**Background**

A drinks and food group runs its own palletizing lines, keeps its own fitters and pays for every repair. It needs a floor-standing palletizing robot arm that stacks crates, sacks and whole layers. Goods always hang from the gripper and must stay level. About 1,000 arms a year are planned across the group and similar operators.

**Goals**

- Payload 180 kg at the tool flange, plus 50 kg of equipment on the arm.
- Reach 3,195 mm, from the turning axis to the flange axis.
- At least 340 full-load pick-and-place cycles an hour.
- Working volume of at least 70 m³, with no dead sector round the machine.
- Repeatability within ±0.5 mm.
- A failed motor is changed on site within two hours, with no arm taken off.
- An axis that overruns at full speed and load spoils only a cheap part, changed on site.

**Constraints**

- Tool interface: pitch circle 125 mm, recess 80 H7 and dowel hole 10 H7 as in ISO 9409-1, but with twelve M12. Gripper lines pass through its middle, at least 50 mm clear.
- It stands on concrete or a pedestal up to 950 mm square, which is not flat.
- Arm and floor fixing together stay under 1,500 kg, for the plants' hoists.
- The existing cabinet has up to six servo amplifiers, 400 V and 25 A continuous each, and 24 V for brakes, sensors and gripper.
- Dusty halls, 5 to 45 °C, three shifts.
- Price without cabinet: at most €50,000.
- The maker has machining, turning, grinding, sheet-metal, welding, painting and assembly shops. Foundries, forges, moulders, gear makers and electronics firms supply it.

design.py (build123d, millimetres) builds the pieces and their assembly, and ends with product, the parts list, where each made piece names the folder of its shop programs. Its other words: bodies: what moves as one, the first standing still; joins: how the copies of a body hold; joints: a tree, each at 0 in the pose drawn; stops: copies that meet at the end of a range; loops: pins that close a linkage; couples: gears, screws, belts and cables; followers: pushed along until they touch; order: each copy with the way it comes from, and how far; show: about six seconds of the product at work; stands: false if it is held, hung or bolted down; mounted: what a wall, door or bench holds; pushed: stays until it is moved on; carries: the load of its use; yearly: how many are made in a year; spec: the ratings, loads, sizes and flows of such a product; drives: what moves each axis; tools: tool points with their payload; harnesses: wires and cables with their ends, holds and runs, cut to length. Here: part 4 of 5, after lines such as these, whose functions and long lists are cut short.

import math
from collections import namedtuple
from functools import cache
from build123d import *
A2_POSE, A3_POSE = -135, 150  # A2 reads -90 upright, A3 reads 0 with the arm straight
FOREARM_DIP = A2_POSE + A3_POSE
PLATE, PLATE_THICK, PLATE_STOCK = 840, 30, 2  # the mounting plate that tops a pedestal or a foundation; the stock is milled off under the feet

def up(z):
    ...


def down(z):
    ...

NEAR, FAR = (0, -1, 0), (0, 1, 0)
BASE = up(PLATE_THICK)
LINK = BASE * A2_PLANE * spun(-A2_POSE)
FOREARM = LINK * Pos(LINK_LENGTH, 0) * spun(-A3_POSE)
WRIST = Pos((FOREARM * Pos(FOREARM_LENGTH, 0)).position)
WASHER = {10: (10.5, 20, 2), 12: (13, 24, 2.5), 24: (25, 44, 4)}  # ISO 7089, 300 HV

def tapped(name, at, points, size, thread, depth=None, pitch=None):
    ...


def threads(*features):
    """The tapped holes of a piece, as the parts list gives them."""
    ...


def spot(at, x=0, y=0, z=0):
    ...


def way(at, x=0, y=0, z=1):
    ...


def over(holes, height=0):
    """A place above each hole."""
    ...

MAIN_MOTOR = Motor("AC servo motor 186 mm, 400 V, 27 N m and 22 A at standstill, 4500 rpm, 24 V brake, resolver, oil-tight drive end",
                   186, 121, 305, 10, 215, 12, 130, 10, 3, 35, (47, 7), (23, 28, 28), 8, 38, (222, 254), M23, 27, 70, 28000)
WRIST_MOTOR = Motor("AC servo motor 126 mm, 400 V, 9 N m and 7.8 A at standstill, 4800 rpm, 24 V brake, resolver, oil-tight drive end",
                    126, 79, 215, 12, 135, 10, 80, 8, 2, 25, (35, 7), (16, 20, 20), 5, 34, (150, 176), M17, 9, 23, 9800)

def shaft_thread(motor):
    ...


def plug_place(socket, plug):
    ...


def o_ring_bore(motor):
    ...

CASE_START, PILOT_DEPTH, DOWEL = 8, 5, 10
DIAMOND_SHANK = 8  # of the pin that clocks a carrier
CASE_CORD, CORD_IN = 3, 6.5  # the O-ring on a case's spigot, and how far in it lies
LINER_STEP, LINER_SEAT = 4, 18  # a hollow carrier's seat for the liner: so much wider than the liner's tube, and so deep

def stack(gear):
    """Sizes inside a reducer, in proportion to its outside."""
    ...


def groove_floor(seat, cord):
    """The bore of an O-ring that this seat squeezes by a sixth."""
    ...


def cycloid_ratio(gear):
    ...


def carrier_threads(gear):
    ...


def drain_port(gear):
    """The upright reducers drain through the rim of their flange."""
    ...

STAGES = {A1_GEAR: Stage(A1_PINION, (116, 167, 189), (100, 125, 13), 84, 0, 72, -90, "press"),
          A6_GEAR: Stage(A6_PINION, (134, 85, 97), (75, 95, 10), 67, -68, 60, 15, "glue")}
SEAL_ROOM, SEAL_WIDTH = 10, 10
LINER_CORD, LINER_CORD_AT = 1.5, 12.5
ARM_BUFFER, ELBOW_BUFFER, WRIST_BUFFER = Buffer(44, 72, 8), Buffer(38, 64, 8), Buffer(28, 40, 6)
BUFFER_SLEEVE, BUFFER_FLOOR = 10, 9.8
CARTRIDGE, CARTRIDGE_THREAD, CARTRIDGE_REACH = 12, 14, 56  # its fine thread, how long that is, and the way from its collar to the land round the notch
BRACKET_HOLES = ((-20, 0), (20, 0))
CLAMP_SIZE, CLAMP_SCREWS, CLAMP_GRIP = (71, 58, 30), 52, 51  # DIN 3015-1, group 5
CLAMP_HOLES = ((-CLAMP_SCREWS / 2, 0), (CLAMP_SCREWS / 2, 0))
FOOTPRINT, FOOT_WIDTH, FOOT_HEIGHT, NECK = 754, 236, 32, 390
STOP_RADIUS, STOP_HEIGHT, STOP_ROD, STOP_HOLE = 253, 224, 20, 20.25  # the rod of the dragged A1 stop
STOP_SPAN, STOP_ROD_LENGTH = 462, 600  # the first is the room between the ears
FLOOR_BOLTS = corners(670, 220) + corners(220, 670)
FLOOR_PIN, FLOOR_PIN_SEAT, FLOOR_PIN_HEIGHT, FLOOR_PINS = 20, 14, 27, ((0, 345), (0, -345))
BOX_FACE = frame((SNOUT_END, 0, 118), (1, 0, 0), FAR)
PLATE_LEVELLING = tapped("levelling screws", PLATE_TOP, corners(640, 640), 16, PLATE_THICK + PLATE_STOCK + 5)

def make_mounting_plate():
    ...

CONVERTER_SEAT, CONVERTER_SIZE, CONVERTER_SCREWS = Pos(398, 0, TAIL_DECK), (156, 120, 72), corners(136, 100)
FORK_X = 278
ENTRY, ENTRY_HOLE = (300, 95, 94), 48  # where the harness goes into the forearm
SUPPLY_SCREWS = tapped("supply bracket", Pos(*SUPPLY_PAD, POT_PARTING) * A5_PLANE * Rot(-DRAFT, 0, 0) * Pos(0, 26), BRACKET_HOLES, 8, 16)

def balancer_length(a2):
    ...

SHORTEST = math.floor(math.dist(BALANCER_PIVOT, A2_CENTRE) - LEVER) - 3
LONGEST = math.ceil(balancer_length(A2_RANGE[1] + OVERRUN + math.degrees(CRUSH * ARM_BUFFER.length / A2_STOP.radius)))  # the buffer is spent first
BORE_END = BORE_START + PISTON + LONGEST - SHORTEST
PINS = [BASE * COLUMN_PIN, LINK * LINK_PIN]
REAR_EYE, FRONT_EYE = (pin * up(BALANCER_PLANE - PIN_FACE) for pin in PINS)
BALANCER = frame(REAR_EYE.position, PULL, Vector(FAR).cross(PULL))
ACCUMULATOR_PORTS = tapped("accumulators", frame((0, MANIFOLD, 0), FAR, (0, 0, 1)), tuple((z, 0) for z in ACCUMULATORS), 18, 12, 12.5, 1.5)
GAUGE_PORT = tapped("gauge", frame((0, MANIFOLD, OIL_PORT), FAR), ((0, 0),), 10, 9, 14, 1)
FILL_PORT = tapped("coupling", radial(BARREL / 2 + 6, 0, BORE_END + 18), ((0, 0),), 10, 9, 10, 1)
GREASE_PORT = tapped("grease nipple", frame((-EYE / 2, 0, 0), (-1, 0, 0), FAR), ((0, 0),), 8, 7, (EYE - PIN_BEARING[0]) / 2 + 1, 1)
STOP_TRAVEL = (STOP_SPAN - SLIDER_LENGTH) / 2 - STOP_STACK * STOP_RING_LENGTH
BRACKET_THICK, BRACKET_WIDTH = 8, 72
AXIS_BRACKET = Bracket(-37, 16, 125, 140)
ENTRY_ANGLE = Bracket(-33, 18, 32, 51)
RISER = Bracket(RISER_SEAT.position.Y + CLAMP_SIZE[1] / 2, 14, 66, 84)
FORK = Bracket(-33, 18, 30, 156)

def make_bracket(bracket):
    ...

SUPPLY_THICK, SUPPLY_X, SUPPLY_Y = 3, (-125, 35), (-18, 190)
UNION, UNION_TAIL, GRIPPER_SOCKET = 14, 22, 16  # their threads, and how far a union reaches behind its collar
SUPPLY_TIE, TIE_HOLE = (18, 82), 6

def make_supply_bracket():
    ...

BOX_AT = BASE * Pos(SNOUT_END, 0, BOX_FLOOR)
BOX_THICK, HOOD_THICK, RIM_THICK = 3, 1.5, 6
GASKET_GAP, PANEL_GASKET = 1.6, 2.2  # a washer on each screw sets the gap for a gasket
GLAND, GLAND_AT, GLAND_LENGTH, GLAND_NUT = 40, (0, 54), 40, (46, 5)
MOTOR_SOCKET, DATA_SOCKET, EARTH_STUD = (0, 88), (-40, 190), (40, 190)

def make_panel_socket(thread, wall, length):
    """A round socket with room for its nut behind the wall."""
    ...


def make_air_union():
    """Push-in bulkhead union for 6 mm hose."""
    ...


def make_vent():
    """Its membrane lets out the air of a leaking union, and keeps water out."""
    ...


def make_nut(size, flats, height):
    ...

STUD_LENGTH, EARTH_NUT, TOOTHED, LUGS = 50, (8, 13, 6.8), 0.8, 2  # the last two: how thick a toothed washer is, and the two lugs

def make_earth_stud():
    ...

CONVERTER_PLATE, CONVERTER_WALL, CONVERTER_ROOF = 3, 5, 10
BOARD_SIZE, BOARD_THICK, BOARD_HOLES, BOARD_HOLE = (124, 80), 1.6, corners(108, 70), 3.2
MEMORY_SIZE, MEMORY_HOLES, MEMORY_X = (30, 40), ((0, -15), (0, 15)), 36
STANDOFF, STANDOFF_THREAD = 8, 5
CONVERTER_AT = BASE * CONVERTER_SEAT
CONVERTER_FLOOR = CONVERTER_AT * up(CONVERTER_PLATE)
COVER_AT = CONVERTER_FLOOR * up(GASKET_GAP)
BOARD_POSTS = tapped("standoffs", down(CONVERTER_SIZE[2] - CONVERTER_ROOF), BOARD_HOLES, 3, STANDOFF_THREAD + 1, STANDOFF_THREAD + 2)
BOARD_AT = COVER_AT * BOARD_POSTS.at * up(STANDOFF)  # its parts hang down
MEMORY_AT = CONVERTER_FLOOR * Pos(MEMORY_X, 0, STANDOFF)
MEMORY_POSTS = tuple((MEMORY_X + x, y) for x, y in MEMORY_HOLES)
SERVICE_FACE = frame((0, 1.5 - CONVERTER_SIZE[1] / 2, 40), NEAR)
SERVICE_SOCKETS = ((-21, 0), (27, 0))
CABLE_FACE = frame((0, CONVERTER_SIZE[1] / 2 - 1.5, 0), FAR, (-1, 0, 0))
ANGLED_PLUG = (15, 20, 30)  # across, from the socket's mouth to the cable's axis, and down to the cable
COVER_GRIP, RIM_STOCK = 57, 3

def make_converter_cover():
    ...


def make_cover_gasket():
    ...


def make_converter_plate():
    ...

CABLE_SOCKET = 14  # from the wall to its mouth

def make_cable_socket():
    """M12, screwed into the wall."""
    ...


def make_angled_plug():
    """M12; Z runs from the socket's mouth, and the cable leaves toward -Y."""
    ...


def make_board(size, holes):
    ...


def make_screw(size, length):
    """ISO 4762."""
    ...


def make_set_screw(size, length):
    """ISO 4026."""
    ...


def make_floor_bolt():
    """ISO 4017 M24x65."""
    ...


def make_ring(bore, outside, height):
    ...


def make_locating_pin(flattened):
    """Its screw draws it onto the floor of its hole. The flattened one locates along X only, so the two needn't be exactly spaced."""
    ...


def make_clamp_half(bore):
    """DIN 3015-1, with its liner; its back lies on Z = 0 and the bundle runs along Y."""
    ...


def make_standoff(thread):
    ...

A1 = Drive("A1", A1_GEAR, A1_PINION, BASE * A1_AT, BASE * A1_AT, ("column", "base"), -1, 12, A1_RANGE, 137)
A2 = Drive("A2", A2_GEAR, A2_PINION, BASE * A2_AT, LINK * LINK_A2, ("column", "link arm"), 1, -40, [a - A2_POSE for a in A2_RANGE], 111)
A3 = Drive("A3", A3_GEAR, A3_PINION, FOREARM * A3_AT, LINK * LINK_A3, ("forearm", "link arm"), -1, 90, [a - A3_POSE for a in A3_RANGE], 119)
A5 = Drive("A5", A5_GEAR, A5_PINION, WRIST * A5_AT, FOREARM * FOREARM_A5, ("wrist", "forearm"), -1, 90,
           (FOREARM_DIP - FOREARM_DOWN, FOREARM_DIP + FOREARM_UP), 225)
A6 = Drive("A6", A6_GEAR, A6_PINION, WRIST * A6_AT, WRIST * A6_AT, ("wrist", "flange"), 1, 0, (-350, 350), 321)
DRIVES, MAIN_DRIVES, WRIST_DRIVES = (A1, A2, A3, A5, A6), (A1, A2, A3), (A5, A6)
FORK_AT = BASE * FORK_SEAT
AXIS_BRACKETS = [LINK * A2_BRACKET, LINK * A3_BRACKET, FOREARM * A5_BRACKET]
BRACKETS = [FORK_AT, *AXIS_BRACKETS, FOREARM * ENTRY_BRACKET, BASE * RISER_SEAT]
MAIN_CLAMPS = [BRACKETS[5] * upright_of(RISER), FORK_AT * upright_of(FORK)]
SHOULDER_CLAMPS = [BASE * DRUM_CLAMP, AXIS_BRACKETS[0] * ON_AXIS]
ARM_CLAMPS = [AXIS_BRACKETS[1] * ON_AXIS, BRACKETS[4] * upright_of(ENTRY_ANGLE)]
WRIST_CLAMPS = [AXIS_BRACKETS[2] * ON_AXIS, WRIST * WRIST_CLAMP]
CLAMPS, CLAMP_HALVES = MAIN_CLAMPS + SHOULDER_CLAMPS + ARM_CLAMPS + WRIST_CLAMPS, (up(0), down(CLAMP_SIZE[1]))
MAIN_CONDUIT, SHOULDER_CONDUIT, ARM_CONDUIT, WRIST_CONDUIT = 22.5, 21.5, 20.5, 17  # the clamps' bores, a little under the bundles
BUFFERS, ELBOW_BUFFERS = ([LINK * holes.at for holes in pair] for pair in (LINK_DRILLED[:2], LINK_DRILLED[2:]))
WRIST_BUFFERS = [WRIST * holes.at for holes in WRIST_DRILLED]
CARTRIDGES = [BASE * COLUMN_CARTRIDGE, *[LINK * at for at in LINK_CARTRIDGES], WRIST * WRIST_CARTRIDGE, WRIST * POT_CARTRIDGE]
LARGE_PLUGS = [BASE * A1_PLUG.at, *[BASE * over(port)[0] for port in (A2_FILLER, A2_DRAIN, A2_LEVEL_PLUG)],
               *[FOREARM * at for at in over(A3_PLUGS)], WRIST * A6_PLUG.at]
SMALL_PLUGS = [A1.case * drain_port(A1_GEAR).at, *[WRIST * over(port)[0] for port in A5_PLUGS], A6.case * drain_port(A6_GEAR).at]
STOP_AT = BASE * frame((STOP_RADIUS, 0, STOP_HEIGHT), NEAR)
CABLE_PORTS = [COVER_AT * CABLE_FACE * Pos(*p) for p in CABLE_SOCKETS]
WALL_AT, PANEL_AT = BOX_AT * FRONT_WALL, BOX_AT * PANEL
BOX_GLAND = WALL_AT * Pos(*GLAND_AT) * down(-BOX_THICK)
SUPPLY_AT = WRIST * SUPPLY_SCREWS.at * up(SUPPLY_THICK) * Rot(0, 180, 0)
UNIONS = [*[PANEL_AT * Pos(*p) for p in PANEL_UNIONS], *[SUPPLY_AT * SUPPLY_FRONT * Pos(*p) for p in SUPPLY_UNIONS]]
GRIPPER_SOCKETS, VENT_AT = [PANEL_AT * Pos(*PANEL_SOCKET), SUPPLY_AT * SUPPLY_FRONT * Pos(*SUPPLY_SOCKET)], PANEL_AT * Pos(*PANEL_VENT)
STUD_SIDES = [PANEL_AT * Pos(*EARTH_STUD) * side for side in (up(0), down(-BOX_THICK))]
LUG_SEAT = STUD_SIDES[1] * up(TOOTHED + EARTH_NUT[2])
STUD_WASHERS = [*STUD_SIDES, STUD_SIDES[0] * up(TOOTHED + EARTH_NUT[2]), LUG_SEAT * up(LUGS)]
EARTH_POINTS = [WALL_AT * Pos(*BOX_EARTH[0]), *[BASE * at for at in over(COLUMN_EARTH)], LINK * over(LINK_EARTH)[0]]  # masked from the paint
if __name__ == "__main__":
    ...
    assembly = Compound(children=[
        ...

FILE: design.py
        STUD_SIDES[0] * up(STUD_LENGTH / 2) * make_earth_stud(),  # Earth stud-1
        *[at * make_ring(8.4, 15, TOOTHED) for at in STUD_WASHERS],  # Earth lock washer
        *[at * up(TOOTHED) * make_nut(*EARTH_NUT) for at in STUD_WASHERS],  # Earth nut
        *[at * make_ring(6.4, 11, TOOTHED) for at in EARTH_POINTS],  # Earth screw washer
        *[at * up(TOOTHED) * make_screw(6, 10) for at in EARTH_POINTS],  # Earth screw
        CONVERTER_AT * make_converter_plate(),  # Converter plate-1
        COVER_AT * make_converter_cover(),  # Converter cover-1
        CONVERTER_FLOOR * make_cover_gasket(),  # Cover gasket-1
        *[CONVERTER_FLOOR * Pos(*p) * make_ring(6.4, 12, GASKET_GAP) for p in CONVERTER_SCREWS],  # Cover spacer
        *[COVER_AT * Pos(*p, COVER_GRIP) * make_screw(6, 70) for p in CONVERTER_SCREWS],  # Cover screw
        *[COVER_AT * SERVICE_FACE * Pos(*p) * make_panel_socket(16, 2, 16) for p in SERVICE_SOCKETS],  # Service socket
        BOARD_AT * make_board(BOARD_SIZE, BOARD_HOLES),  # Resolver board-1
        MEMORY_AT * make_board(MEMORY_SIZE, MEMORY_HOLES),  # Memory board-1
        *[COVER_AT * at * make_standoff(STANDOFF_THREAD) for at in over(BOARD_POSTS)],  # Board standoff
        *[CONVERTER_FLOOR * Pos(*p) * make_standoff(CONVERTER_PLATE) for p in MEMORY_POSTS],  # Memory standoff
        *[BOARD_AT * Pos(*p, BOARD_THICK) * make_screw(3, 6) for p in BOARD_HOLES],  # Board screw
        *[MEMORY_AT * Pos(*p, BOARD_THICK) * make_screw(3, 6) for p in MEMORY_HOLES],  # Board screw
        *[at * make_cable_socket() for at in CABLE_PORTS],  # Converter socket
        *[at * up(CABLE_SOCKET) * make_angled_plug() for at in CABLE_PORTS],  # Converter plug
        FORK_AT * make_bracket(FORK),  # Harness fork-1
        *[at * make_bracket(AXIS_BRACKET) for at in AXIS_BRACKETS],  # Axis bracket
        BRACKETS[4] * make_bracket(ENTRY_ANGLE),  # Entry bracket-1
        BRACKETS[5] * make_bracket(RISER),  # Riser bracket-1
        SUPPLY_AT * make_supply_bracket(),  # Supply bracket-1
        *[at * make_air_union() for at in UNIONS],  # Air union
        *[at * down(-BOX_THICK) * make_nut(UNION, 17, 4) for at in UNIONS],  # Union nut
        *[at * make_panel_socket(GRIPPER_SOCKET, BOX_THICK, 16) for at in GRIPPER_SOCKETS],  # Gripper socket
        VENT_AT * make_vent(),  # Box vent-1
        *[at * down(-BOX_THICK) * make_nut(GRIPPER_SOCKET, 19, 4) for at in (*GRIPPER_SOCKETS, VENT_AT)],  # Socket nut
        *[WRIST * at * make_screw(8, 16) for at in over(SUPPLY_SCREWS, SUPPLY_THICK)],  # Supply bracket screw
        *[at * Pos(*p, BRACKET_THICK) * make_screw(6, 16) for at in BRACKETS for p in BRACKET_HOLES],  # Bracket screw
        *[at * half * make_clamp_half(MAIN_CONDUIT) for at in MAIN_CLAMPS for half in CLAMP_HALVES],  # Main cable clamp
        *[at * half * make_clamp_half(SHOULDER_CONDUIT) for at in SHOULDER_CLAMPS for half in CLAMP_HALVES],  # Shoulder cable clamp
        *[at * half * make_clamp_half(ARM_CONDUIT) for at in ARM_CLAMPS for half in CLAMP_HALVES],  # Arm cable clamp
        *[at * half * make_clamp_half(WRIST_CONDUIT) for at in WRIST_CLAMPS for half in CLAMP_HALVES],  # Wrist cable clamp
        *[at * Pos(*p, CLAMP_GRIP) * make_screw(6, 60) for at in CLAMPS for p in CLAMP_HOLES],  # Clamp screw
        Location() * make_mounting_plate(),  # Mounting plate-1
        *[Pos(*p, PLATE_THICK) * make_set_screw(16, PLATE_THICK) for p in PLATE_LEVELLING.points],  # Levelling screw
        BASE * Pos(*FLOOR_PINS[0]) * make_locating_pin(False),  # Locating pin-1
        BASE * Pos(*FLOOR_PINS[1]) * make_locating_pin(True),  # Flattened pin-1
        *[BASE * Pos(*p, FLOOR_PIN_HEIGHT) * make_screw(8, 55) for p in FLOOR_PINS],  # Pin screw
        *[BASE * Pos(*p, FOOT_HEIGHT) * make_ring(*WASHER[24]) for p in FLOOR_BOLTS],  # Floor washer
        *[BASE * Pos(*p, FOOT_HEIGHT + WASHER[24][2]) * make_floor_bolt() for p in FLOOR_BOLTS],  # Floor bolt
    ])


# ---------------------------------------------------------------- parts list
ORANGE, BLACK, GREY = "#ff6a13 paint", "#23282d paint", "#3c4246 paint"
IRON, ALLOY, GEAR_STEEL, SHEET = "ductile iron", "aluminium A356", "case-hardening steel 16MnCr5", "steel DC01"
# The iron is GJS-500-7, the A356 comes from the foundry as T6, and the 42CrMo4 is quenched and tempered bar.
# Screws are of class 10.9 and take its usual torque (M10 60, M12 104, M16 250 N m), or four fifths of it in an aluminium thread.
# The motors' screws all take four fifths; their hard washers then press the aluminium flanges with 135 MPa.
# The buffer screws stand on thin sleeves and take only 12 N m (M6: 5). They, the retaining screws and the supply bracket screws get thread lock.
BALANCER_UNIT = "hydropneumatic counterbalance cylinder 56/32 with two 2 l nitrogen vessels for 330 bar, gauge, filling valve, sealed roller bearings, bellows and hose clip"


def made(name, material, finish, *features):
    return {name: {"folder": name.lower().replace(" ", "_"), "material": material, "finish": finish,
                   **({"threads": threads(*features)} if threads(*features) else {})}}


def bought(name, material, finish, grams, *tapped_holes, male=None):
    cut = threads(*tapped_holes) + ([{"male": True, "d": male[0], "pitch": male[1], "from": [0, 0, 0], "to": [0, 0, -male[2]]}] if male else [])
    return {"bought": name, "material": material, "finish": finish, "grams": round(grams, 1), **({"threads": cut} if cut else {})}


def nut_thread(size, height, pitch):
    return tapped("nut", up(height), ((0, 0),), size, min(height, 6), pitch=pitch)


def copies(name, *numbers):
    """Name-1 to Name-n, or from one number to another."""
    return [f"{name}-{k}" for k in range(numbers[0] if len(numbers) > 1 else 1, numbers[-1] + 1)]


def reducer_pieces(drive, case_screw, carrier_screw, pinion_grams, wheel_grams=0):
    n, gear, steel = drive.name, drive.gear, "bearing steel 100Cr6"
    pieces = {f"{n} reducer case": bought(gear.name, "alloy steel 42CrMo4", BLACK if drive is A1 else ORANGE, gear.grams[0], *[drain_port(gear)] * bool(gear.bore)),
              f"{n} reducer carrier": bought(gear.name, "alloy steel 42CrMo4", "grey steel", gear.grams[1], carrier_threads(gear)),
              f"{n} first cycloid disc": bought(gear.name, steel, "bright steel", gear.grams[2]),
              f"{n} second cycloid disc": bought(gear.name, steel, "bright steel", gear.grams[2]),
              f"{n} crankshaft": bought(gear.name, steel, "bright steel", gear.grams[3]),
              f"{n} main bearing": bought(gear.name, steel, "bright steel", gear.grams[4]),
              f"{n} output seal": bought(gear.name, "rubber FKM", "black rubber", gear.grams[4] / 20),
              f"{n} pinion": bought(f"reducer maker's ground input gear for size {gear.flange[0]}, {drive.pinion.teeth} teeth, splined",
                                    GEAR_STEEL, "bright steel", pinion_grams),
              f"{n} pinion screw" if drive in MAIN_DRIVES else "Wrist pinion screw":
                  {"bought": f"ISO4762 M{drive.pinion.motor.centre_screw}x{drive.pinion.screw}"},
              f"{n} case O-ring": {"bought": f"ORING {groove_floor(gear.d, CASE_CORD):g}x{CASE_CORD}"},
              f"{n} case screw": {"bought": f"ISO4762 M{gear.case_screws[2]}x{case_screw}"},
              f"{n} carrier screw": {"bought": f"ISO4762 M{gear.carrier_screws[2]}x{carrier_screw}"}}
    if gear.bore:  # a hollow reducer comes with the centre gear's two bearings; A6's lower one is fitted under its crank gears
        pieces |= {f"{n} liner O-ring": {"bought": f"ORING {groove_floor(gear.bore + LINER_STEP, LINER_CORD):g}x{LINER_CORD}"},
                   f"{n} gear bearing inner ring": bought(gear.name, steel, "bright steel", 170 if drive is A1 else 80),
                   f"{n} gear bearing outer ring": bought(gear.name, steel, "bright steel", 140 if drive is A1 else 70),
                   f"{n} liner seal": bought(f"rotary shaft seal {gear.bore} x {gear.bore + 2 * SEAL_ROOM} x {SEAL_WIDTH}, type A, fkm", "rubber FKM", "black rubber", 55),
                   f"{n} centre gear": bought(f"reducer maker's ground centre gear for size {gear.flange[0]}, {gear.gears[1]} and {STAGES[gear].wheel[0]} teeth",
                                              GEAR_STEEL, "bright steel", wheel_grams),
                   **made(f"{n} liner", "steel C45", "bright steel")}
    return pieces


def motor_pieces(size, motor):
    ring, mouth = motor.plug.d - 6, plug_place(Location(), motor.plug)
    coupling = tapped("coupling ring", down(-9), ((0, 0),), ring, 9, pitch=1)
    return {f"{size} motor housing": bought(motor.name, "aluminium 6063-T6", BLACK, motor.grams * 0.26),
            f"{size} motor stator": bought(motor.name, "copper", "copper", motor.grams * 0.38),
            f"{size} motor rotor": bought(motor.name, "steel C45", "bright steel", motor.grams * 0.2, shaft_thread(motor)),
            f"{size} motor bearing": bought(motor.name, "bearing steel 100Cr6", "bright steel", motor.grams * 0.012),
            f"{size} motor shaft seal": bought(motor.name, "rubber FKM", "black rubber", motor.grams * 0.0003),
            f"{size} motor brake": bought(motor.name, "steel C45", "grey steel", motor.grams * 0.115),
            f"{size} motor resolver": bought(motor.name, "copper", "copper", motor.grams * 0.013),
            f"{size} motor socket": bought(motor.name, "zinc", "nickel", motor.grams * 0.004)
            | {"threads": [{"male": True, "d": ring, "pitch": 1, "from": spot(mouth, z=-9), "to": spot(mouth)}]},
            f"{size} motor O-ring": {"bought": f"ORING {o_ring_bore(motor)}x{motor.cord}"},
            f"{size} power plug": bought(f"{motor.plug.name} power plug, 6 pins, 630 V, {motor.plug.amps} A, {motor.plug.section} mm2 contacts", "zinc", "nickel", 120, coupling),
            f"{size} resolver plug": bought(f"{motor.plug.name} signal plug, 12 pins", "zinc", "nickel", 100, coupling)}


PIECES = {
    **made("Base", IRON, BLACK), **made("Column", IRON, ORANGE), **made("Link arm", IRON, ORANGE), **made("Forearm", ALLOY, ORANGE),
    **made("Wrist housing", ALLOY, ORANGE), **made("Wrist gear housing", ALLOY, ORANGE), **made("Converter cover", ALLOY, BLACK),
    **made("Tool flange", "alloy steel 42CrMo4", "bright steel"),
    **made("Balancer pin", "alloy steel 42CrMo4", "bright steel"), **made("Retaining plate", "mild steel S235", "zinc steel"),
    **made("Buffer", "PA6", "#f0641e plastic"), **made("Elbow buffer", "PA6", "#f0641e plastic"), **made("Wrist buffer", "PA6", "black plastic"),
    **made("Stop buffer", "PA6", "black plastic"), **made("Stop slider", "steel C45", "blackened steel"),
    **made("Junction box frame", SHEET, GREY), **made("Junction box hood", SHEET, GREY), **made("Junction box rim", "mild steel S235", GREY),
    **made("Connector panel", SHEET, "zinc steel"), **made("Supply bracket", SHEET, "zinc steel"),
    **made("Converter plate", SHEET, "zinc steel"), **made("Harness fork", "mild steel S235", "zinc steel"),
    **made("Axis bracket", "mild steel S235", "zinc steel"), **made("Entry bracket", "mild steel S235", "zinc steel"),
    **made("Riser bracket", "mild steel S235", "zinc steel"),
    **made("Resolver board", "FR4", "green"), **made("Memory board", "FR4", "green"), **made("Mounting plate", "mild steel S235", "#5d7078 paint"),
    **made("Panel gasket", "foam", "black rubber"), **made("Cover gasket", "rubber NBR", "black rubber"),
    **reducer_pieces(A1, 50, 50, 900, 9300), **reducer_pieces(A2, 45, 50, 410), **reducer_pieces(A3, 45, 40, 490),
    **reducer_pieces(A5, 30, 35, 185), **reducer_pieces(A6, 30, 25, 310, 2200),
    **motor_pieces("Main", MAIN_MOTOR), **motor_pieces("Wrist", WRIST_MOTOR),
    "Balancer cylinder": bought(BALANCER_UNIT, "structural steel S355", BLACK, 12500, ACCUMULATOR_PORTS, GAUGE_PORT, FILL_PORT, GREASE_PORT),

    "Balancer rod": bought(BALANCER_UNIT, "alloy steel 42CrMo4", "chrome", 5300, GREASE_PORT),
    "Bellows": bought(BALANCER_UNIT, "rubber NBR", "black rubber", 90),
    "Bellows clip": bought(BALANCER_UNIT, "stainless steel 304", "stainless steel", 25),
    "Accumulator": bought(BALANCER_UNIT, "alloy steel 42CrMo4", BLACK, 8100, male=(18, 1.5, 11)),
    "Pressure gauge": bought(BALANCER_UNIT, "stainless steel 304", "stainless steel", 90, male=(10, 1, 8)),
    "Filling coupling": bought(BALANCER_UNIT, "mild steel S235", "zinc steel", 60, male=(10, 1, 8)),
    "Grease nipple": bought(BALANCER_UNIT, "mild steel S235", "zinc steel", 5, male=(8, 1, 5.5)),
    "Eye bearing inner ring": bought(BALANCER_UNIT, "bearing steel 100Cr6", "bright steel", 350),  # 40 x 80 x 28, 90 kN static
    "Eye bearing outer ring": bought(BALANCER_UNIT, "bearing steel 100Cr6", "bright steel", 220),
    "Stop rod": bought(f"hardened ground shaft {STOP_ROD} h6 x {STOP_ROD_LENGTH}", "hardened shaft steel", "bright steel", 1480),
    "Oil plug": bought("magnetic screw plug DIN908 M18x1.5 with seal, hexagon socket 8", "mild steel S235", "zinc steel", 32, male=(18, 1.5, 12)),
    "Small oil plug": bought("magnetic screw plug DIN908 M10x1 with seal, hexagon socket 5", "mild steel S235", "zinc steel", 8, male=(10, 1, 8)),
    **{name: bought(f"mastering gauge cartridge M{CARTRIDGE}x1 with sprung feeler and cap", "stainless steel 303", "stainless steel", grams, male=male)
       for name, grams, male in (("Gauge cartridge", 50, (CARTRIDGE, 1, CARTRIDGE_THREAD)), ("Gauge feeler", 9, None))},
    "Motor connector": bought("heavy-duty bulkhead connector 24 B, 30 contacts, 40 A, 690 V", "aluminium A380", "grey paint", 420),
    "Data connector": bought("M23 panel socket, 12 pins", "zinc", "nickel", 60, male=(20, 1.5, 10)),
    "Data connector nut": bought("locknut M20x1.5", "brass C360", "nickel", 6, nut_thread(20, 4, 1.5)),
    "Service socket": bought("M12 panel socket, 4 pins, with leads, M16x1.5", "brass C360", "nickel", 25, male=(16, 1.5, 9)),
    "Converter socket": {**bought("M12 panel socket, 8 pins, with leads, M16x1.5", "brass C360", "nickel", 25),
                         "threads": [{"male": True, "d": 16, "pitch": 1.5, "from": [0, 0, 0], "to": [0, 0, -9]},
                                     {"male": True, "d": 12, "pitch": 1, "from": [0, 0, CABLE_SOCKET - 9], "to": [0, 0, CABLE_SOCKET]}]},
    "Converter plug": bought("angled M12 plug, 8 pins, screened", "zinc", "nickel", 40, tapped("coupling ring", down(-7), ((0, 0),), 12, 7, pitch=1)),
    "Air union": bought(f"push-in bulkhead union for 6 mm hose, M{UNION}x1", "brass C360", "nickel", 25, male=(UNION, 1, UNION_TAIL - 4)),
    "Union nut": bought(f"locknut M{UNION}x1", "brass C360", "nickel", 3, nut_thread(UNION, 4, 1)),
    "Gripper socket": bought("M12 panel socket, 8 pins, solder cups, M16x1.5", "brass C360", "nickel", 25, male=(GRIPPER_SOCKET, 1.5, 10)),
    "Box vent": bought("membrane vent plug M16x1.5", "PA6", "black plastic", 4, male=(GRIPPER_SOCKET, 1.5, 10)),
    "Socket nut": bought("locknut M16x1.5", "brass C360", "nickel", 4, nut_thread(GRIPPER_SOCKET, 4, 1.5)),
    "Cable gland": bought("brass barrier cable gland M40x1.5 with potting sleeve", "brass C360", "nickel", 240, male=(GLAND, 1.5, 10)),
    "Gland nut": bought("locknut M40x1.5", "brass C360", "nickel", 25, nut_thread(GLAND, GLAND_NUT[1], 1.5)),
    **{name: bought(f"hexagon standoff M3 x {STANDOFF}, male end {thread} long", "brass C360", "nickel", 2, nut_thread(3, STANDOFF, 0.5), male=(3, 0.5, thread))
       for name, thread in (("Board standoff", STANDOFF_THREAD), ("Memory standoff", CONVERTER_PLATE))},
    **{f"{name} cable clamp": bought(f"clamp half DIN 3015-1, group 5, lined to {bore} mm", "PA6", "black plastic", 30)
       for name, bore in (("Main", MAIN_CONDUIT), ("Shoulder", SHOULDER_CONDUIT), ("Arm", ARM_CONDUIT), ("Wrist", WRIST_CONDUIT))},
    **{f"{name} screw": {"bought": f"ISO4762 {size}"} for name, size in (
        ("Column motor", "M12x30"), ("Elbow motor", "M12x35"), ("Wrist motor", "M10x35"), ("Wrist", "M12x40"), ("Retaining", "M12x25"),
        ("Buffer", "M8x25"), ("Elbow buffer", "M8x25"), ("Wrist buffer", "M6x25"), ("Box", "M8x16"), ("Panel", "M6x12"), ("Earth", "M6x10"),
        ("Connector", "M5x16"), ("Cover", "M6x70"), ("Board", "M3x6"), ("Bracket", "M6x16"), ("Supply bracket", "M8x16"), ("Pin", "M8x55"),
        ("Clamp", "M6x60"))},
    **{f"{name} sleeve": bought(f"spacer sleeve for M{size.screw}, {BUFFER_SLEEVE} long", "steel C45", "zinc steel", grams)
       for name, size, grams in (("Buffer", ARM_BUFFER, 2.4), ("Elbow buffer", ELBOW_BUFFER, 2.4), ("Wrist buffer", WRIST_BUFFER, 1.9))},
    "Stop set screw": {"bought": "ISO4026 M8x10"}, "Levelling screw": {"bought": f"ISO4026 M16x{PLATE_THICK}"}, "Connector nut": {"bought": "ISO7040 M5"},
    "A5 carrier washer": {"bought": "ISO7089 M10"}, "Wrist washer": {"bought": "ISO7089 M12"},
    "Main motor washer": {"bought": "ISO7089 M12"}, "Wrist motor washer": {"bought": "ISO7089 M10"},
    "Cover spacer": {"bought": "ISO7089 M6"}, "Panel spacer": {"bought": "ISO7089 M6"},
    "Earth stud": {"bought": f"ROD M8x{STUD_LENGTH}"}, "Earth nut": {"bought": "ISO4032 M8"},
    "Earth lock washer": bought("toothed lock washer DIN 6798 A 8.4", "spring steel", "zinc steel", 0.7),
    "Earth screw washer": bought("toothed lock washer DIN 6798 A 6.4", "spring steel", "zinc steel", 0.3),
    "Carrier dowel": bought(f"diamond locating pin, head {DOWEL} f7, shank {DIAMOND_SHANK} m6", "hardened shaft steel", "bright steel", 10),
    "Wrist dowel": {"bought": "ISO2338 10x24"},
    "Locating pin": bought("round locating pin 20 f7, bored for M8", "hardened shaft steel", "bright steel", 80),
    "Flattened pin": bought("flattened locating pin 20 f7, bored for M8", "hardened shaft steel", "bright steel", 60),
    "Floor washer": {"bought": "ISO7089 M24"}, "Floor bolt": {"bought": "ISO4017 M24x65"}}

# ---------------------------------------------------------------- bodies, joints and gearing
PINION_COPIES = {A1: ("A1 pinion-1", "A1 pinion screw-1"), A2: ("A2 pinion-1", "A2 pinion screw-1"), A3: ("A3 pinion-1", "A3 pinion screw-1"),
                 A5: ("A5 pinion-1", "Wrist pinion screw-1"), A6: ("A6 pinion-1", "Wrist pinion screw-2")}
CLAMP_COPIES = [copy for name in ("Main", "Shoulder", "Arm", "Wrist") for copy in copies(f"{name} cable clamp", 4)]
BRACKET_COPIES = ["Harness fork-1", *copies("Axis bracket", 3), "Entry bracket-1", "Riser bracket-1"]
EFFICIENCY = 0.85


def of_motor(drive, part, each=1):
    size, family = ("Main", MAIN_DRIVES) if drive in MAIN_DRIVES else ("Wrist", WRIST_DRIVES)
    return copies(f"{size} {part}", each * family.index(drive) + 1, each * (family.index(drive) + 1))


def motor_standing(drive):
    return [copy for part, each in (("housing", 1), ("stator", 1), ("bearing", 2), ("shaft seal", 1), ("brake", 1), ("resolver", 1), ("socket", 2))
            for copy in of_motor(drive, f"motor {part}", each)]


def clamp_set(*numbers):
    return [copy for k in numbers for copy in (*CLAMP_COPIES[2 * k:2 * k + 2], *copies("Clamp screw", 2 * k + 1, 2 * k + 2))]


def bracket_set(*numbers):
    return [copy for k in numbers for copy in (BRACKET_COPIES[k], *copies("Bracket screw", 2 * k + 1, 2 * k + 2))]


def sets(names, *numbers):
    """The copies of these numbers, of pieces that come in equal numbers."""
    return [f"{name}-{k}" for k in numbers for name in names]


def buffer_set(name, *numbers):
    return sets((name, f"{name} sleeve", f"{name} screw"), *numbers)


GAUGE, EARTH, PIVOT = ("Gauge cartridge", "Gauge feeler"), ("Earth screw washer", "Earth screw"), ("Balancer pin", "Retaining plate", "Retaining screw")


def hinge(name, on, moves, at, **more):
    return {"name": name, "type": "hinge", "on": on, "moves": moves, "at": spot(at), "axis": way(at), **more}


BODIES = {
    "base": ["Base-1"],
    "column": ["Column-1", *copies("Column motor screw", 8), *copies("Oil plug", 4), "Small oil plug-1", *sets(GAUGE, 1), *sets(PIVOT, 1),
               "Eye bearing inner ring-1", *sets(EARTH, 2, 3), "Converter plate-1", *copies("Board standoff", 4), *copies("Memory standoff", 2),
               "Memory board-1", "Resolver board-1", *copies("Board screw", 6), "Converter cover-1", "Cover gasket-1", *copies("Cover spacer", 4),
               *copies("Cover screw", 4), *copies("Service socket", 2), *copies("Converter socket", 6), *copies("Converter plug", 6),
               *bracket_set(0, 5), *clamp_set(0, 1, 2)],
    "link arm": ["Link arm-1", *sets(GAUGE, 2, 3), *sets(PIVOT, 2), "Eye bearing inner ring-2", *buffer_set("Buffer", 1, 2),
                 *buffer_set("Elbow buffer", 1, 2), *sets(EARTH, 4), *bracket_set(1, 2), *clamp_set(3, 4)],
    "forearm": ["Forearm-1", *copies("Elbow motor screw", 4), *copies("Oil plug", 5, 6), *copies("A5 carrier washer", 12),
                *bracket_set(3, 4), *clamp_set(5, 6)],
    "wrist": ["Wrist housing-1", "Wrist gear housing-1", *copies("Wrist motor screw", 8), *copies("Wrist dowel", 2), *copies("Wrist screw", 4),
              *copies("Wrist washer", 4), "Oil plug-7", *copies("Small oil plug", 2, 4), *sets(GAUGE, 4, 5),
              *buffer_set("Wrist buffer", 1, 2), *clamp_set(7), "Supply bracket-1", *copies("Supply bracket screw", 2),
              *sets(("Air union", "Union nut"), 3, 4), "Gripper socket-2", "Socket nut-2"],
    "flange": ["Tool flange-1"],
    "balancer": ["Balancer cylinder-1", *copies("Accumulator", 2), "Pressure gauge-1", "Filling coupling-1", "Bellows-1", "Bellows clip-1",
                 "Eye bearing outer ring-1", "Grease nipple-1"],
    "balancer rod": ["Balancer rod-1", "Eye bearing outer ring-2", "Grease nipple-2"],
    "A1 stop": ["Stop slider-1"]}
# The ranges are the controller's. The buffers of A1, A2, A3 and A5 are met beyond them; A6 carries no cable of the robot's, and has none.
JOINTS = [hinge(d.name, *(d.case_body, d.carrier_body)[::d.sign], d.case * up(stack(d.gear).discs_from), range=list(d.span)) for d in DRIVES]
JOINTS += [hinge("balancer swing", "column", "balancer", REAR_EYE),
           {"name": "balancer stroke", "type": "slide", "on": "balancer", "moves": "balancer rod", "at": spot(BALANCER, z=BORE_END),
            "axis": way(BALANCER), "range": [SHORTEST - balancer_length(A2_POSE), LONGEST - balancer_length(A2_POSE)]},
           {"name": "A1 stop", "type": "slide", "on": "base", "moves": "A1 stop", "at": spot(STOP_AT), "axis": way(STOP_AT),
            "range": [-STOP_TRAVEL, STOP_TRAVEL]}]
COUPLES, AXES = [], []


def add_drive(d):
    """The parts of one drive on their bodies, the hinges inside it, and the gearing from the rotor to the joint."""
    n, gear, pins = d.name, d.gear, d.sign * d.gear.pins[0]
    case, carrier, motor = f"{n} reducer case-1", f"{n} reducer carrier-1", d.pinion.motor
    BODIES[d.case_body] += [case, *copies(f"{n} main bearing", 2), f"{n} output seal-1", f"{n} case O-ring-1", *copies(f"{n} case screw", gear.case_screws[1]),
                            *motor_standing(d), *of_motor(d, "motor O-ring"), *of_motor(d, "motor washer", 4), *of_motor(d, "power plug"), *of_motor(d, "resolver plug")]
    BODIES[d.carrier_body] += [carrier, *copies(f"{n} carrier screw", gear.carrier_screws[1]), f"Carrier dowel-{DRIVES.index(d) + 1}"]
    BODIES[f"{n} rotor"] = [*of_motor(d, "motor rotor"), *PINION_COPIES[d]]
    JOINTS.append(hinge(f"{n} rotor", d.case_body, f"{n} rotor", d.motor))
    for k, at in enumerate(d.cranks, 1):
        BODIES[f"{n} crank {k}"] = [f"{n} crankshaft-{k}"]
        JOINTS.append(hinge(f"{n} crank {k}", d.carrier_body, f"{n} crank {k}", at * up(gear.length)))
    # A disc rides on all three cranks, and orbits without turning against the carrier; here it is hinged on the first alone
    for name, side, at in zip(("first", "second"), (1, -1), d.discs):
        disc, level = f"{n} {name} disc", (d.carrier.inverse() * at).position.Z
        BODIES[disc] = [f"{n} {name} cycloid disc-1"]
        JOINTS.append(hinge(disc, f"{n} crank 1", disc, d.cranks[0] * Pos(side * gear.pins[3], 0, level)))
        COUPLES.append({"follows": disc, "drive": n, "ratio": pins, "between": [BODIES[disc][0], case], "unit": True})
    COUPLES.append({"follows": f"{n} crank 1", "drive": f"{n} first disc", "ratio": -1, "unit": True,
                    "between": [f"{n} crankshaft-1", f"{n} first cycloid disc-1"]})
    sun = {"follows": f"{n} rotor", "drive": f"{n} crank 1", "ratio": -cycloid_ratio(gear) / gear.pins[0], "between": [PINION_COPIES[d][0], f"{n} crankshaft-1"]}
    if gear.bore:
        wheel = f"{n} centre gear"
        BODIES[wheel] = [f"{wheel}-1", *copies(f"{n} gear bearing inner ring", 2)]
        BODIES[d.carrier_body] += [f"{n} gear bearing outer ring-1", f"{n} liner-1", f"{n} liner O-ring-1"]
        BODIES[d.case_body] += [f"{n} gear bearing outer ring-2", f"{n} liner seal-1"]
        JOINTS.append(hinge(wheel, d.case_body, wheel, d.gear_bearings[1]))
        COUPLES.append(sun | {"follows": wheel, "between": [f"{wheel}-1", f"{n} crankshaft-1"]})
        sun |= {"drive": wheel, "ratio": -STAGES[gear].wheel[0] / d.pinion.teeth, "between": [PINION_COPIES[d][0], f"{wheel}-1"]}
    COUPLES.append(sun)
    middle, teeth = (f"{n} centre gear", f"{n} centre gear-1") if gear.bore else (f"{n} rotor", PINION_COPIES[d][0])
    COUPLES.extend({"follows": f"{n} crank {k}", "drive": middle, "ratio": -gear.pins[0] / cycloid_ratio(gear),
                    "between": [f"{n} crankshaft-{k}", teeth]} for k in (2, 3))
    AXES.append({"joint": n, "by": of_motor(d, "motor stator") + of_motor(d, "motor rotor"), "speed": d.speed, "brake": True,
                 "rated": min(motor.torque * abs(d.ratio) * EFFICIENCY // 10 * 10, gear.torque),
                 "peak": min(motor.peak * abs(d.ratio) * EFFICIENCY // 10 * 10, 2.5 * gear.torque)})


for drive in DRIVES:
    add_drive(drive)


# ---------------------------------------------------------------- order of assembly
def put(names, at, travel=80):
    """The copies come in along the frame's Z."""
    return {"put": [names] if isinstance(names, str) else list(names), "from": way(at), "travel": travel}


def led(names, *moves):
    """The copies come in by straight moves, listed from their place outward."""
    return {"put": [names] if isinstance(names, str) else list(names), "path": [list(move) for move in moves]}


def each(names, places, travel=40):
    return [put(name, at, travel) for name, at in zip(names, places)]


def group(name, first, *steps):
    return {"group": name, "steps": [{"put": [first] if isinstance(first, str) else first}, *steps]}


def fit_reducer(d):
    n, outward = d.name, d.case * down(0)
    unit = [f"{n} reducer case-1", f"{n} reducer carrier-1", f"{n} first cycloid disc-1", f"{n} second cycloid disc-1",
            *copies(f"{n} crankshaft", 3), *copies(f"{n} main bearing", 2), f"{n} output seal-1"]
    before, steps = [], [put(f"{n} case O-ring-1", d.case, 120)]
    if d.gear.bore:
        lower, upper = ([f"{n} gear bearing {ring} ring-{k}" for ring in ("inner", "outer")] for k in (1, 2))
        before, pressed = [put(f"{n} liner seal-1", outward, 250)], [put(upper, d.case)]
        if STAGES[d.gear].lower == "press":
            pressed.append(put(lower, outward))
        else:
            unit += lower
        steps += [group(f"{n} centre gear", f"{n} centre gear-1", *pressed), put(f"@{n} centre gear", d.case)]
    return [*before, group(f"{n} gear", unit, *steps), put(f"@{n} gear", outward, 250), put(copies(f"{n} case screw", d.gear.case_screws[1]), outward)]


def fit_liner(d):
    """On the bench, where its way through the lip seal can be watched from the other side."""
    return [group(f"{d.name} liner", f"{d.name} liner-1", put(f"{d.name} liner O-ring-1", d.case, 240)), put(f"@{d.name} liner", d.case * down(0), 240)]


def fit_carrier(d):
    return put(copies(f"{d.name} carrier screw", d.gear.carrier_screws[1]), d.case * down(0))


def fit_motor(d, screws):
    (pinion, screw), asides = PINION_COPIES[d], {A1: ((0, -88), (0, -54)), A2: ((28, 0), (28, 0))}.get(d, (None, None))
    return [group(f"{d.name} motor", motor_standing(d) + of_motor(d, "motor rotor"), put(of_motor(d, "motor O-ring"), d.pinion_at),
                  put(pinion, d.pinion_at), put(screw, d.pinion_at, 100)),
            put(f"@{d.name} motor", d.motor, 350), put(of_motor(d, "motor washer", 4), d.motor, 320), put(screws, d.motor, 320),
            *[led(plug, way(at, z=16 if d is A1 else 12), way(d.motor, *aside, 0), way(d.motor, z=250)) if aside else put(plug, at, 12)
              for plug, at, aside in zip(of_motor(d, "power plug") + of_motor(d, "resolver plug"), d.plugs, asides)]]


def fit_buffers(name, places):
    return [put(copy, at, travel) for k, at in enumerate(places, 1) for copy, travel in zip(buffer_set(name, k), (20, 80, 100))]


def fit_cartridge(k):
    return put(sets(GAUGE, k), CARTRIDGES[k - 1], CARTRIDGE_REACH)


def fit_bracket(k):
    return [put(bracket_set(k)[0], BRACKETS[k], 200), put(bracket_set(k)[1:], BRACKETS[k], 40)]


def fit_clamp(k, half):
    """The lower half takes the harness; the upper half and the screws close on it. The riser's halves come down beside the A1 motor."""
    return [led(clamp_set(k)[half], way(CLAMPS[k], z=30), *[(0, 0, 200)] * (k == 0)), *[put(clamp_set(k)[2:], CLAMPS[k], 70)] * half]


ABOVE, BELOW = up(0), down(0)
# The gears are filled with oil at the end, through their upper plugs; the oil is no piece
ORDER = [
    {"put": ["Mounting plate-1"]}, put(copies("Levelling screw", 4), ABOVE), put(("Locating pin-1", "Flattened pin-1"), ABOVE), put(copies("Pin screw", 2), ABOVE),
    group("base", "Base-1", put("Carrier dowel-1", ABOVE),
          put(copies("Stop buffer", 3, 4), ABOVE), put(["Stop slider-1", *copies("Stop buffer", 2)], ABOVE),
          put("Stop rod-1", STOP_AT, STOP_ROD_LENGTH + 20), put(copies("Stop set screw", 2), ABOVE),
          group("column", "Column-1", put("Balancer pin-1", PINS[0]), led(sets(GAUGE, 1), (0, 0, CARTRIDGE_REACH - 3), (-300, 0, 0)),
                *fit_reducer(A1), *fit_liner(A1)),
          put("@column", ABOVE, 300), fit_carrier(A1)),
    put("@base", ABOVE, 200),
    *[led(f"Floor {part}-{k}", (0, 0, 90), (2 * x, 2 * y, 0)) for part in ("washer", "bolt") for k, (x, y) in enumerate(FLOOR_BOLTS, 1)],
    *fit_reducer(A2),
    group("link arm", "Link arm-1", put(copies("Carrier dowel", 2, 3), A2.case), put("Balancer pin-2", PINS[1]),
          *fit_buffers("Buffer", BUFFERS), *fit_buffers("Elbow buffer", ELBOW_BUFFERS), fit_cartridge(2), fit_cartridge(3)),
    put("@link arm", LINK, 200), fit_carrier(A2),
    group("forearm", "Forearm-1", *fit_reducer(A3), put("Carrier dowel-4", A5.case)),
    put("@forearm", A3.case, 200), fit_carrier(A3),
    group("wrist", "Wrist gear housing-1", *fit_reducer(A6), *fit_liner(A6), put("Carrier dowel-5", BELOW),
          put("Tool flange-1", BELOW), fit_carrier(A6), fit_cartridge(5), put(copies("Wrist dowel", 2), ABOVE),
          group("wrist housing", "Wrist housing-1", *fit_buffers("Wrist buffer", WRIST_BUFFERS), fit_cartridge(4), *fit_reducer(A5)),
          put("@wrist housing", ABOVE, 200), put(copies("Wrist washer", 4), BELOW), put(copies("Wrist screw", 4), BELOW)),
    put("@wrist", A5.case, 300), put(copies("A5 carrier washer", 12), A5.case * BELOW, 120), fit_carrier(A5),
    *each(copies("Oil plug", 7), LARGE_PLUGS, 260), *each(copies("Small oil plug", 4), SMALL_PLUGS),
    *fit_motor(A1, copies("Column motor screw", 4)), *fit_motor(A2, copies("Column motor screw", 5, 8)), *fit_motor(A3, copies("Elbow motor screw", 4)),
    *fit_motor(A5, copies("Wrist motor screw", 4)), *fit_motor(A6, copies("Wrist motor screw", 5, 8)),
    group("supply bracket", "Supply bracket-1", put([*copies("Air union", 3, 4), "Gripper socket-2"], UNIONS[2], 40),
          put([*copies("Union nut", 3, 4), "Socket nut-2"], UNIONS[2] * BELOW, 40)),
    put("@supply bracket", SUPPLY_SCREWS.at), put(copies("Supply bracket screw", 2), SUPPLY_SCREWS.at),
    put(BODIES["balancer"] + BODIES["balancer rod"] + copies("Eye bearing inner ring", 2), PINS[0], 200),
    put(copies("Retaining plate", 2), PINS[0]), put(copies("Retaining screw", 2), PINS[0]),
    *[step for k in range(len(BRACKETS)) for step in fit_bracket(k)], *[step for k in range(len(CLAMPS)) for step in fit_clamp(k, 0)],
    group("converter plate", "Converter plate-1", put(copies("Memory standoff", 2), ABOVE), put("Memory board-1", ABOVE),
          put(copies("Board screw", 5, 6), ABOVE)),
    put("@converter plate", ABOVE, 200), put("Cover gasket-1", ABOVE), put(copies("Cover spacer", 4), ABOVE),
    group("converter", "Converter cover-1", put(copies("Board standoff", 4), BELOW), put("Resolver board-1", BELOW), put(copies("Board screw", 4), BELOW),
          put(copies("Service socket", 2), SERVICE_FACE), put(copies("Converter socket", 6), CABLE_FACE)),
    put("@converter", ABOVE, 120), put(copies("Cover screw", 4), ABOVE, 100),
    *[led(sets(["Converter plug"], *row), (0, 8, 0), (0, 0, 120)) for row in ((1, 3, 5), (2, 4, 6))],
    *each(copies("Earth screw washer", 2, 4), EARTH_POINTS[1:], 200), *each(copies("Earth screw", 2, 4), EARTH_POINTS[1:], 200),
    # The cable set now hangs out of the open tunnel. The gland is tightened on it with the box held off the base, and the box goes on last.
    group("junction box", "Junction box frame-1", *each(copies("Junction box hood", 2), [BOX_FACE] * 2, 200), put("Junction box rim-1", BOX_FACE),
          put("Cable gland-1", BOX_GLAND), put("Gland nut-1", BOX_FACE, 200)),
    put("@junction box", BOX_FACE, 200), put(copies("Box screw", 4), BOX_FACE, 260),
    *each(sets(EARTH, 1), [EARTH_POINTS[0]] * 2, 200),
    *[step for k in range(len(CLAMPS)) for step in fit_clamp(k, 1)],
    group("panel", "Connector panel-1", put(["Motor connector-1", "Data connector-1", "Earth stud-1"], PANEL_AT),
          put(copies("Connector screw", 4), PANEL_AT), put(["Data connector nut-1", *copies("Connector nut", 4)], PANEL_AT * BELOW),
          put([*copies("Air union", 2), "Gripper socket-1", "Box vent-1"], PANEL_AT),
          put([*copies("Union nut", 2), *sets(["Socket nut"], 1, 3)], PANEL_AT * BELOW),
          *[put(f"Earth {part}-{k}", at, 40) for k, at in enumerate(STUD_WASHERS, 1) for part in ("lock washer", "nut")]),
    put("Panel gasket-1", PANEL_AT), put(copies("Panel spacer", 8), PANEL_AT), put("@panel", PANEL_AT), put(copies("Panel screw", 8), PANEL_AT)]

# ---------------------------------------------------------------- wiring
# Supply, all from the cabinet, whose stop circuit cuts the amplifiers and drops the brakes:
#   three phases, to 400 V, from one amplifier for each motor: 22 A for A1, A2 and A3, 7.8 A for A5 and A6,
#     as the motors are rated at standstill, and 2.6 times that for under a second; the working cycle asks 17 A RMS at most,
#     of the 23 A that the cores bear when all in the bundle are loaded at once; motor connector X30
#   24 V from the brake outputs: 1.5 A for each main brake, 0.8 A for each wrist brake; a pair beside each motor's phases
#   24 V, 0.3 A for the resolver board, with its serial link; data connector X31
#   24 V, 2 A and six signal cores for the gripper, socket X41; and two air lines, which pass 240 l/min together from 6 bar down to 5
# The resolver board excites the five resolvers, reads them and the windings' temperature sensors, and feeds the memory
# board and the two service sockets. Earth wires lead from the stud to screws of their own on the base, on the column and
# on the link arm; forearm and wrist are earthed by their motors' earth cores.
# The cable set is made and tested on the bench with all its round plugs on, laid into the open clamps, and led down through
# A1 and the gland; only there do its contacts go into the housings of X30, X31 and X41. Their tails let the panel come 150 mm off.
# The motors are wired with single fine-stranded cores, which lie loose and greased in their sleeves beside the screened signal cables.
# Each clamp is closed with its axis at mid-travel. From the bow in the base to the riser's clamp, 0.62 m hang on the axis of A1, so its
# 185 degrees each way are 300 a metre; nothing in that bundle is over 6 mm across.
RESOLVER_SIGNALS = ("{}_EXC_P", "{}_EXC_N", "{}_SIN", "VMID", "{}_COS", "VMID", "{}_TEMP", "GND")
DATA_SIGNALS = ("+24V", "GND", "TX_P", "TX_N", "RX_P", "RX_N")
MEMORY_SIGNALS, SERVICE_SIGNALS = ("+3V3", "GND", "SDA", "SCL"), ("+5V", "{}_A", "GND", "{}_B")
GRIPPER_SIGNALS = tuple(f"GRIPPER_{k}" for k in range(1, 7))
CORE_COLOURS = ("white", "brown", "green", "yellow", "grey", "pink", "blue", "red")
BOARD_PORTS = ("data", "A1", "A2", "A3", "A5", "A6")  # J1 to J6, each beside its socket in the cover


def clamp_hold(k):
    return {"by": clamp_set(k)[0], "after": clamp_set(k)[1], "at": spot(CLAMPS[k], z=CLAMP_SIZE[1] / 2), "along": way(CLAMPS[k], 0, 1, 0)}


def plug_end(d, k):
    plug = d.pinion.motor.plug
    return {"on": of_motor(d, "motor socket", 2)[k], "drawn": of_motor(d, ("power plug", "resolver plug")[k])[0],
            "by": f"{plug.name} {(6, 12)[k]}", "at": spot(d.plugs[k], z=plug.length), "out": way(d.plugs[k]),
            **({} if k else {"amps": plug.amps, "mm2": plug.section})}


def converter_end(port):
    k, (_, out, drop) = BOARD_PORTS.index(port), ANGLED_PLUG
    return {"on": f"Converter socket-{k + 1}", "drawn": f"Converter plug-{k + 1}", "by": "M12 8", "keyed": "by its length and a marker sleeve",
            "at": spot(CABLE_PORTS[k], 0, -drop, CABLE_SOCKET + out), "out": [0, 0, -1]}


def earth_end(k, out):
    return {"on": f"Earth screw-{k}", "by": "ring M6", "at": spot(EARTH_POINTS[k - 1], z=TOOTHED), "out": out, "row": way(EARTH_POINTS[k - 1])}


def stud_end(out, height):
    return {"on": "Earth stud-1", "by": "ring M8", "at": spot(LUG_SEAT, z=height), "out": out, "row": way(LUG_SEAT)}


def motor_wires(d):
    section, amps, brake = (6, 22, 1.5) if d in MAIN_DRIVES else (1, 7.8, 0.8)
    cores = (("U", section, "black", amps), ("V", section, "brown", amps), ("PE", section, "green-yellow", 0), ("BRAKE_P", 0.5, "red", brake),
             ("BRAKE_N", 0.5, "blue", brake), ("W", section, "grey", amps))
    return [[net if net == "PE" else f"{d.name}_{net}", f"X30.{6 * DRIVES.index(d) + k}", f"{d.name} power.{k}", f"{size} mm2 PTFE 600 V {colour}", load]
            for k, (net, size, colour, load) in enumerate(cores, 1)]


def signal_cable(start, end, signals, axis=""):
    section, diameter = (0.25, 6) if axis else (0.14, 5)
    return {"kind": f"{len(signals)}x{section} screened robot torsion cable, twisted pairs", "d": diameter, "from": start, "to": end,
            "cores": [[net.format(axis), str(k), str(k), colour, 0.3 if k < 3 else 0.02] for k, (net, colour) in enumerate(zip(signals, CORE_COLOURS), 1)]}


def union_end(k):
    return {"on": f"Air union-{k}", "by": "fitting", "at": spot(UNIONS[k - 1], z=-UNION_TAIL), "out": way(UNIONS[k - 1], z=-1)}


def gripper_end(k, wall):
    return {"on": wall, "drawn": f"Gripper socket-{k}", "by": "M12 8", "fitted_in_place": True,
            "at": spot(GRIPPER_SOCKETS[k - 1], z=-BOX_THICK - 7), "out": way(GRIPPER_SOCKETS[k - 1], z=-1)}


def resolver_cable(d):
    return signal_cable(f"{d.name} converter", f"{d.name} resolver", RESOLVER_SIGNALS, d.name)


def along(link, *points):
    return [spot(link, *point) for point in points]


def sleeved(*via):
    return {"via": list(via), "cover": "sleeve"}


def resolver_harness(d, *route):
    n = d.name
    return {"name": f"{n} resolver", "after": LAID, "ends": {f"{n} converter": converter_end(n), f"{n} resolver": plug_end(d, 1)},
            "runs": [[f"{n} converter", *route, f"{n} resolver"]], "cables": [resolver_cable(d)]}


def box_lead(name, ref, far_end, signals, *route):
    return {"name": f"{name} lead", "after": "Converter socket-6",
            "ends": {"board": {"board": "Resolver board-1", "ref": ref, "keyed": "by its length"}, "far": far_end},
            "runs": [{"via": ["board", *route, "far"], "cover": "twisted"}],
            "wires": [[net.format(name.upper()), f"board.{k}", f"far.{k}", f"AWG26 {colour}", 0.3 if k < 3 else 0.02]
                      for k, (net, colour) in enumerate(zip(signals, CORE_COLOURS), 1)]}


def socket_end(copy, place):
    at = place * down(-9)
    return {"on": copy, "by": "lead", "at": spot(at), "out": way(at), "row": [1, 0, 0], "pitch": 1.5}


def service_end(k):
    return socket_end(f"Service socket-{k + 1}", COVER_AT * SERVICE_FACE * Pos(*SERVICE_SOCKETS[k]))


LAID, EARTH_WIRE = "Earth screw washer-4", "6 mm2 flex green-yellow"
ARM_AXES = (A3, A5, A6)
HARNESSES = [
    {"name": "Cable set", "after": LAID,
     "ends": {"X30": {"on": "Connector panel-1", "drawn": "Motor connector-1", "by": "heavy-duty 30", "amps": 40, "fitted_in_place": True,
                      "at": spot(PANEL_AT, *MOTOR_SOCKET, -16), "out": [-1, 0, 0]},
              "X31": {"on": "Connector panel-1", "drawn": "Data connector-1", "by": "M23 12", "fitted_in_place": True,
                      "at": spot(PANEL_AT, *DATA_SOCKET, -BOX_THICK - 7), "out": [-1, 0, 0]},
              "stud": stud_end([0, 0, -1], 0), "column earth": earth_end(2, FAR), "onward earth": earth_end(3, FAR),
              "link earth": earth_end(4, way(LINK, 1, 0, 0)),
              **{f"{d.name} power": plug_end(d, 0) for d in DRIVES}, **{f"{d.name} resolver": plug_end(d, 1) for d in ARM_AXES},
              **{f"{port} converter": converter_end(port) for port in ("data", "A3", "A5", "A6")},
              "X41": gripper_end(1, "Connector panel-1"), "gripper": gripper_end(2, "Supply bracket-1"),
              **{name: union_end(k) for k, name in enumerate(("air 1 in", "air 2 in", "air 1 out", "air 2 out"), 1)}},
     "holds": {**{name: clamp_hold(k) for k, name in enumerate(("riser", "fork", "drum", "shoulder", "elbow", "entry", "tip", "wrist"))},
               "box": {"by": "Cable gland-1", "after": "Gland nut-1", "at": spot(BOX_GLAND, z=25), "along": [1, 0, 0]},
               "in box": {"at": spot(BOX_GLAND, z=-20), "along": [1, 0, 0]},
               "in column": {"at": spot(BASE, FORK_X, 0, 645), "along": [0, 0, -1]},
               "in tail": {"at": spot(BASE, FORK_X + 14, 4, 510), "along": [0, 0, -1]},
               "in forearm": {"at": spot(FOREARM, *ENTRY[:2], 72), "along": NEAR},
               "at wrist": {"at": spot(WRIST_CLAMPS[1], 0, -45, CLAMP_SIZE[1] / 2), "along": NEAR},
               "supply": {"tie": "Supply bracket-1", "at": spot(SUPPLY_AT, *SUPPLY_TIE, SUPPLY_THICK + 7), "along": [-1, 0, 0]}},
     "runs": [sleeved("X30", 330, *along(BOX_AT, (125, 8, 100), (105, 40, 160), (75, 48, 120), (62, 15, 62)), "in box"),
              ["X31", 350, *along(BOX_AT, (115, -35, 175), (115, -25, 115), (150, -25, 70), (105, -15, 35)), "in box"],
              ["stud", 380, *along(BOX_AT, (160, 50, 90), (130, 55, 20), (80, 50, 20)), "in box"],
              ["X41", 340, *along(BOX_AT, (130, -50, 150), (95, -25, 200), (80, -15, 100)), "in box"],
              ["air 1 in", 320, *along(BOX_AT, (110, -45, 35), (125, 10, 25), (120, 30, 65), (70, 0, 50)), "in box"],
              ["air 2 in", 320, *along(BOX_AT, (120, -55, 100), (90, -60, 150), (60, -58, 100), (55, -20, 55)), "in box"],
              ["in box", 45, "box"],
              sleeved("box", 950, *along(BASE, (185, 0, 92), (120, 0, 48), (45, 0, 48), (0, 0, 115), (0, 0, 440)), "riser"),
              sleeved("riser", 450, *along(BASE, (30, 0, 818), (130, 0, 835), (240, 0, 800)), "fork"),
              ["fork", 47, "in column"], ["in column", 136, "in tail"],
              sleeved("in column", 270, *along(BASE, (268, -55, 555), (222, -112, 548)), "A1 power"),
              sleeved("in column", 735, *along(BASE, (270, -45, 535), (215, -108, 512), (60, -112, 515), (-80, -130, 515), (-180, -165, 555)), "A2 power"),
              ["in column", 205, spot(BASE, 315, 48, 580), "data converter"],
              ["in column", 325, *along(BASE, (262, 60, 590), (218, 84, 635), (216, 96, 685), (240, 140, 690)), "column earth"],
              ["in column", 425, *along(BASE, (255, 60, 585), (205, 80, 635), (205, 96, 690), (235, 155, 705), (280, 160, 690)), "onward earth"],
              ["shoulder", 165, *along(LINK, (14, 22, 235), (42, 34, 195)), "link earth"],
              *[["in tail", length, f"{d.name} converter"] for d, length in zip(ARM_AXES, (230, 240, 260))],
              sleeved("in tail", 355, *along(BASE, (284, 50, 405), (235, 145, 374)), "drum"),
              sleeved("drum", 1000, *along(BASE, (0, 330, 365), (-190, 490, 450), (-310, 490, 610)), "shoulder"),
              sleeved("shoulder", 1510, *[spot(LINK, x, 0, z) for x, z in ((24, 222), (100, 198), (300, 225), (1050, 225), (1250, 196), (1326, 218))], "elbow"),
              sleeved("elbow", 880, *along(FOREARM, (8, 3, 430), (150, 48, 525), (305, 97, 370)), "entry"),
              ["entry", 54, "in forearm"],
              sleeved("in forearm", 580, *along(FOREARM, (232, -10, -35), (215, -90, -50), (160, -175, -180)), "A3 power"),
              ["in forearm", 635, *along(FOREARM, (232, -10, -15), (220, -90, -30), (160, -195, -200)), "A3 resolver"],
              sleeved("in forearm", 1055, *along(FOREARM, (380, 90, -10), (700, 60, 0), (1050, 12, 36), (1150, 2, 32), (1198, 0, 54)), "tip"),
              sleeved("tip", 525, *along(WRIST, (-4, 220, 0), (-77, 285, -27), (-156, 190, -55)), "wrist"),
              ["wrist", 45, "at wrist"],
              sleeved("at wrist", 370, *along(WRIST, (-150, -120, -25), (-150, -240, 45)), "A5 power"),
              ["at wrist", 440, *along(WRIST, (-150, -120, -42), (-165, -270, 35)), "A5 resolver"],
              sleeved("at wrist", 190, *along(WRIST, (-152, -100, -58), (-178, -142, -42)), "A6 power"),
              ["at wrist", 235, *along(WRIST, (-148, -110, -60), (-185, -158, -35)), "A6 resolver"],
              sleeved("at wrist", 350, *along(WRIST, (-158, -48, -25), (-165, -20, 10), (-205, 55, 5), (-275, 104, -38)), "supply"),
              ["supply", 132, "air 1 out"], ["supply", 130, "air 2 out"], ["supply", 152, "gripper"]],

     "wires": [["PE", "stud.1", "column earth.1", EARTH_WIRE, 0], ["PE", "onward earth.1", "link earth.1", EARTH_WIRE, 0],
               *[wire for d in DRIVES for wire in motor_wires(d)],
               ["GRIPPER_0V", "X41.7", "gripper.7", "0.75 mm2 PTFE 600 V blue", 2], ["GRIPPER_24V", "X41.8", "gripper.8", "0.75 mm2 PTFE 600 V red", 2]],
     "cables": [*map(resolver_cable, ARM_AXES), signal_cable("X31", "data converter", DATA_SIGNALS), signal_cable("X41", "gripper", GRIPPER_SIGNALS),
                *[{"kind": "PU hose 6x4", "d": 6, "from": f"air {k} in", "to": f"air {k} out"} for k in (1, 2)]]},
    {"name": "Base earth", "after": "Earth screw washer-1", "ends": {"stud": stud_end([0, 0, 1], LUGS / 2), "base": earth_end(1, [0, 0, 1])},
     "runs": [["stud", 360, *along(BOX_AT, (140, 30, 248), (95, -5, 245), (45, 35, 235)), "base"]], "wires": [["PE", "stud.1", "base.1", EARTH_WIRE, 0]]},
    resolver_harness(A1, 500, *along(BASE, (350, 30, 570), (310, -75, 565), (240, -122, 560), (165, -126, 565))),
    resolver_harness(A2, 875, *along(BASE, (365, 30, 560), (320, -70, 550), (240, -118, 535), (60, -126, 540), (-80, -160, 515), (-180, -195, 540))),
    *[box_lead(port, f"J{k}", socket_end(f"Converter socket-{k}", at), DATA_SIGNALS if port == "data" else RESOLVER_SIGNALS, 55 if k % 2 else 45)
      for k, (port, at) in enumerate(zip(BOARD_PORTS, CABLE_PORTS), 1)],
    box_lead("Gauge", "J7", service_end(0), SERVICE_SIGNALS, 45),
    box_lead("Probe", "J8", service_end(1), SERVICE_SIGNALS, 45),
    box_lead("Memory", "J9", {"board": "Memory board-1", "ref": "J1"}, MEMORY_SIGNALS, 130, spot(COVER_AT, -15, 0, 14)) | {"after": "@converter plate"}]


def pose(a1, a2, a3, a6, seconds):
    """A move to axis values as the controller reads them; A5 keeps the flange facing down."""
    return {"move": {"A1": a1, "A2": a2 - A2_POSE, "A3": a3 - A3_POSE, "A5": FOREARM_DIP - a2 - a3, "A6": a6}, "seconds": seconds}
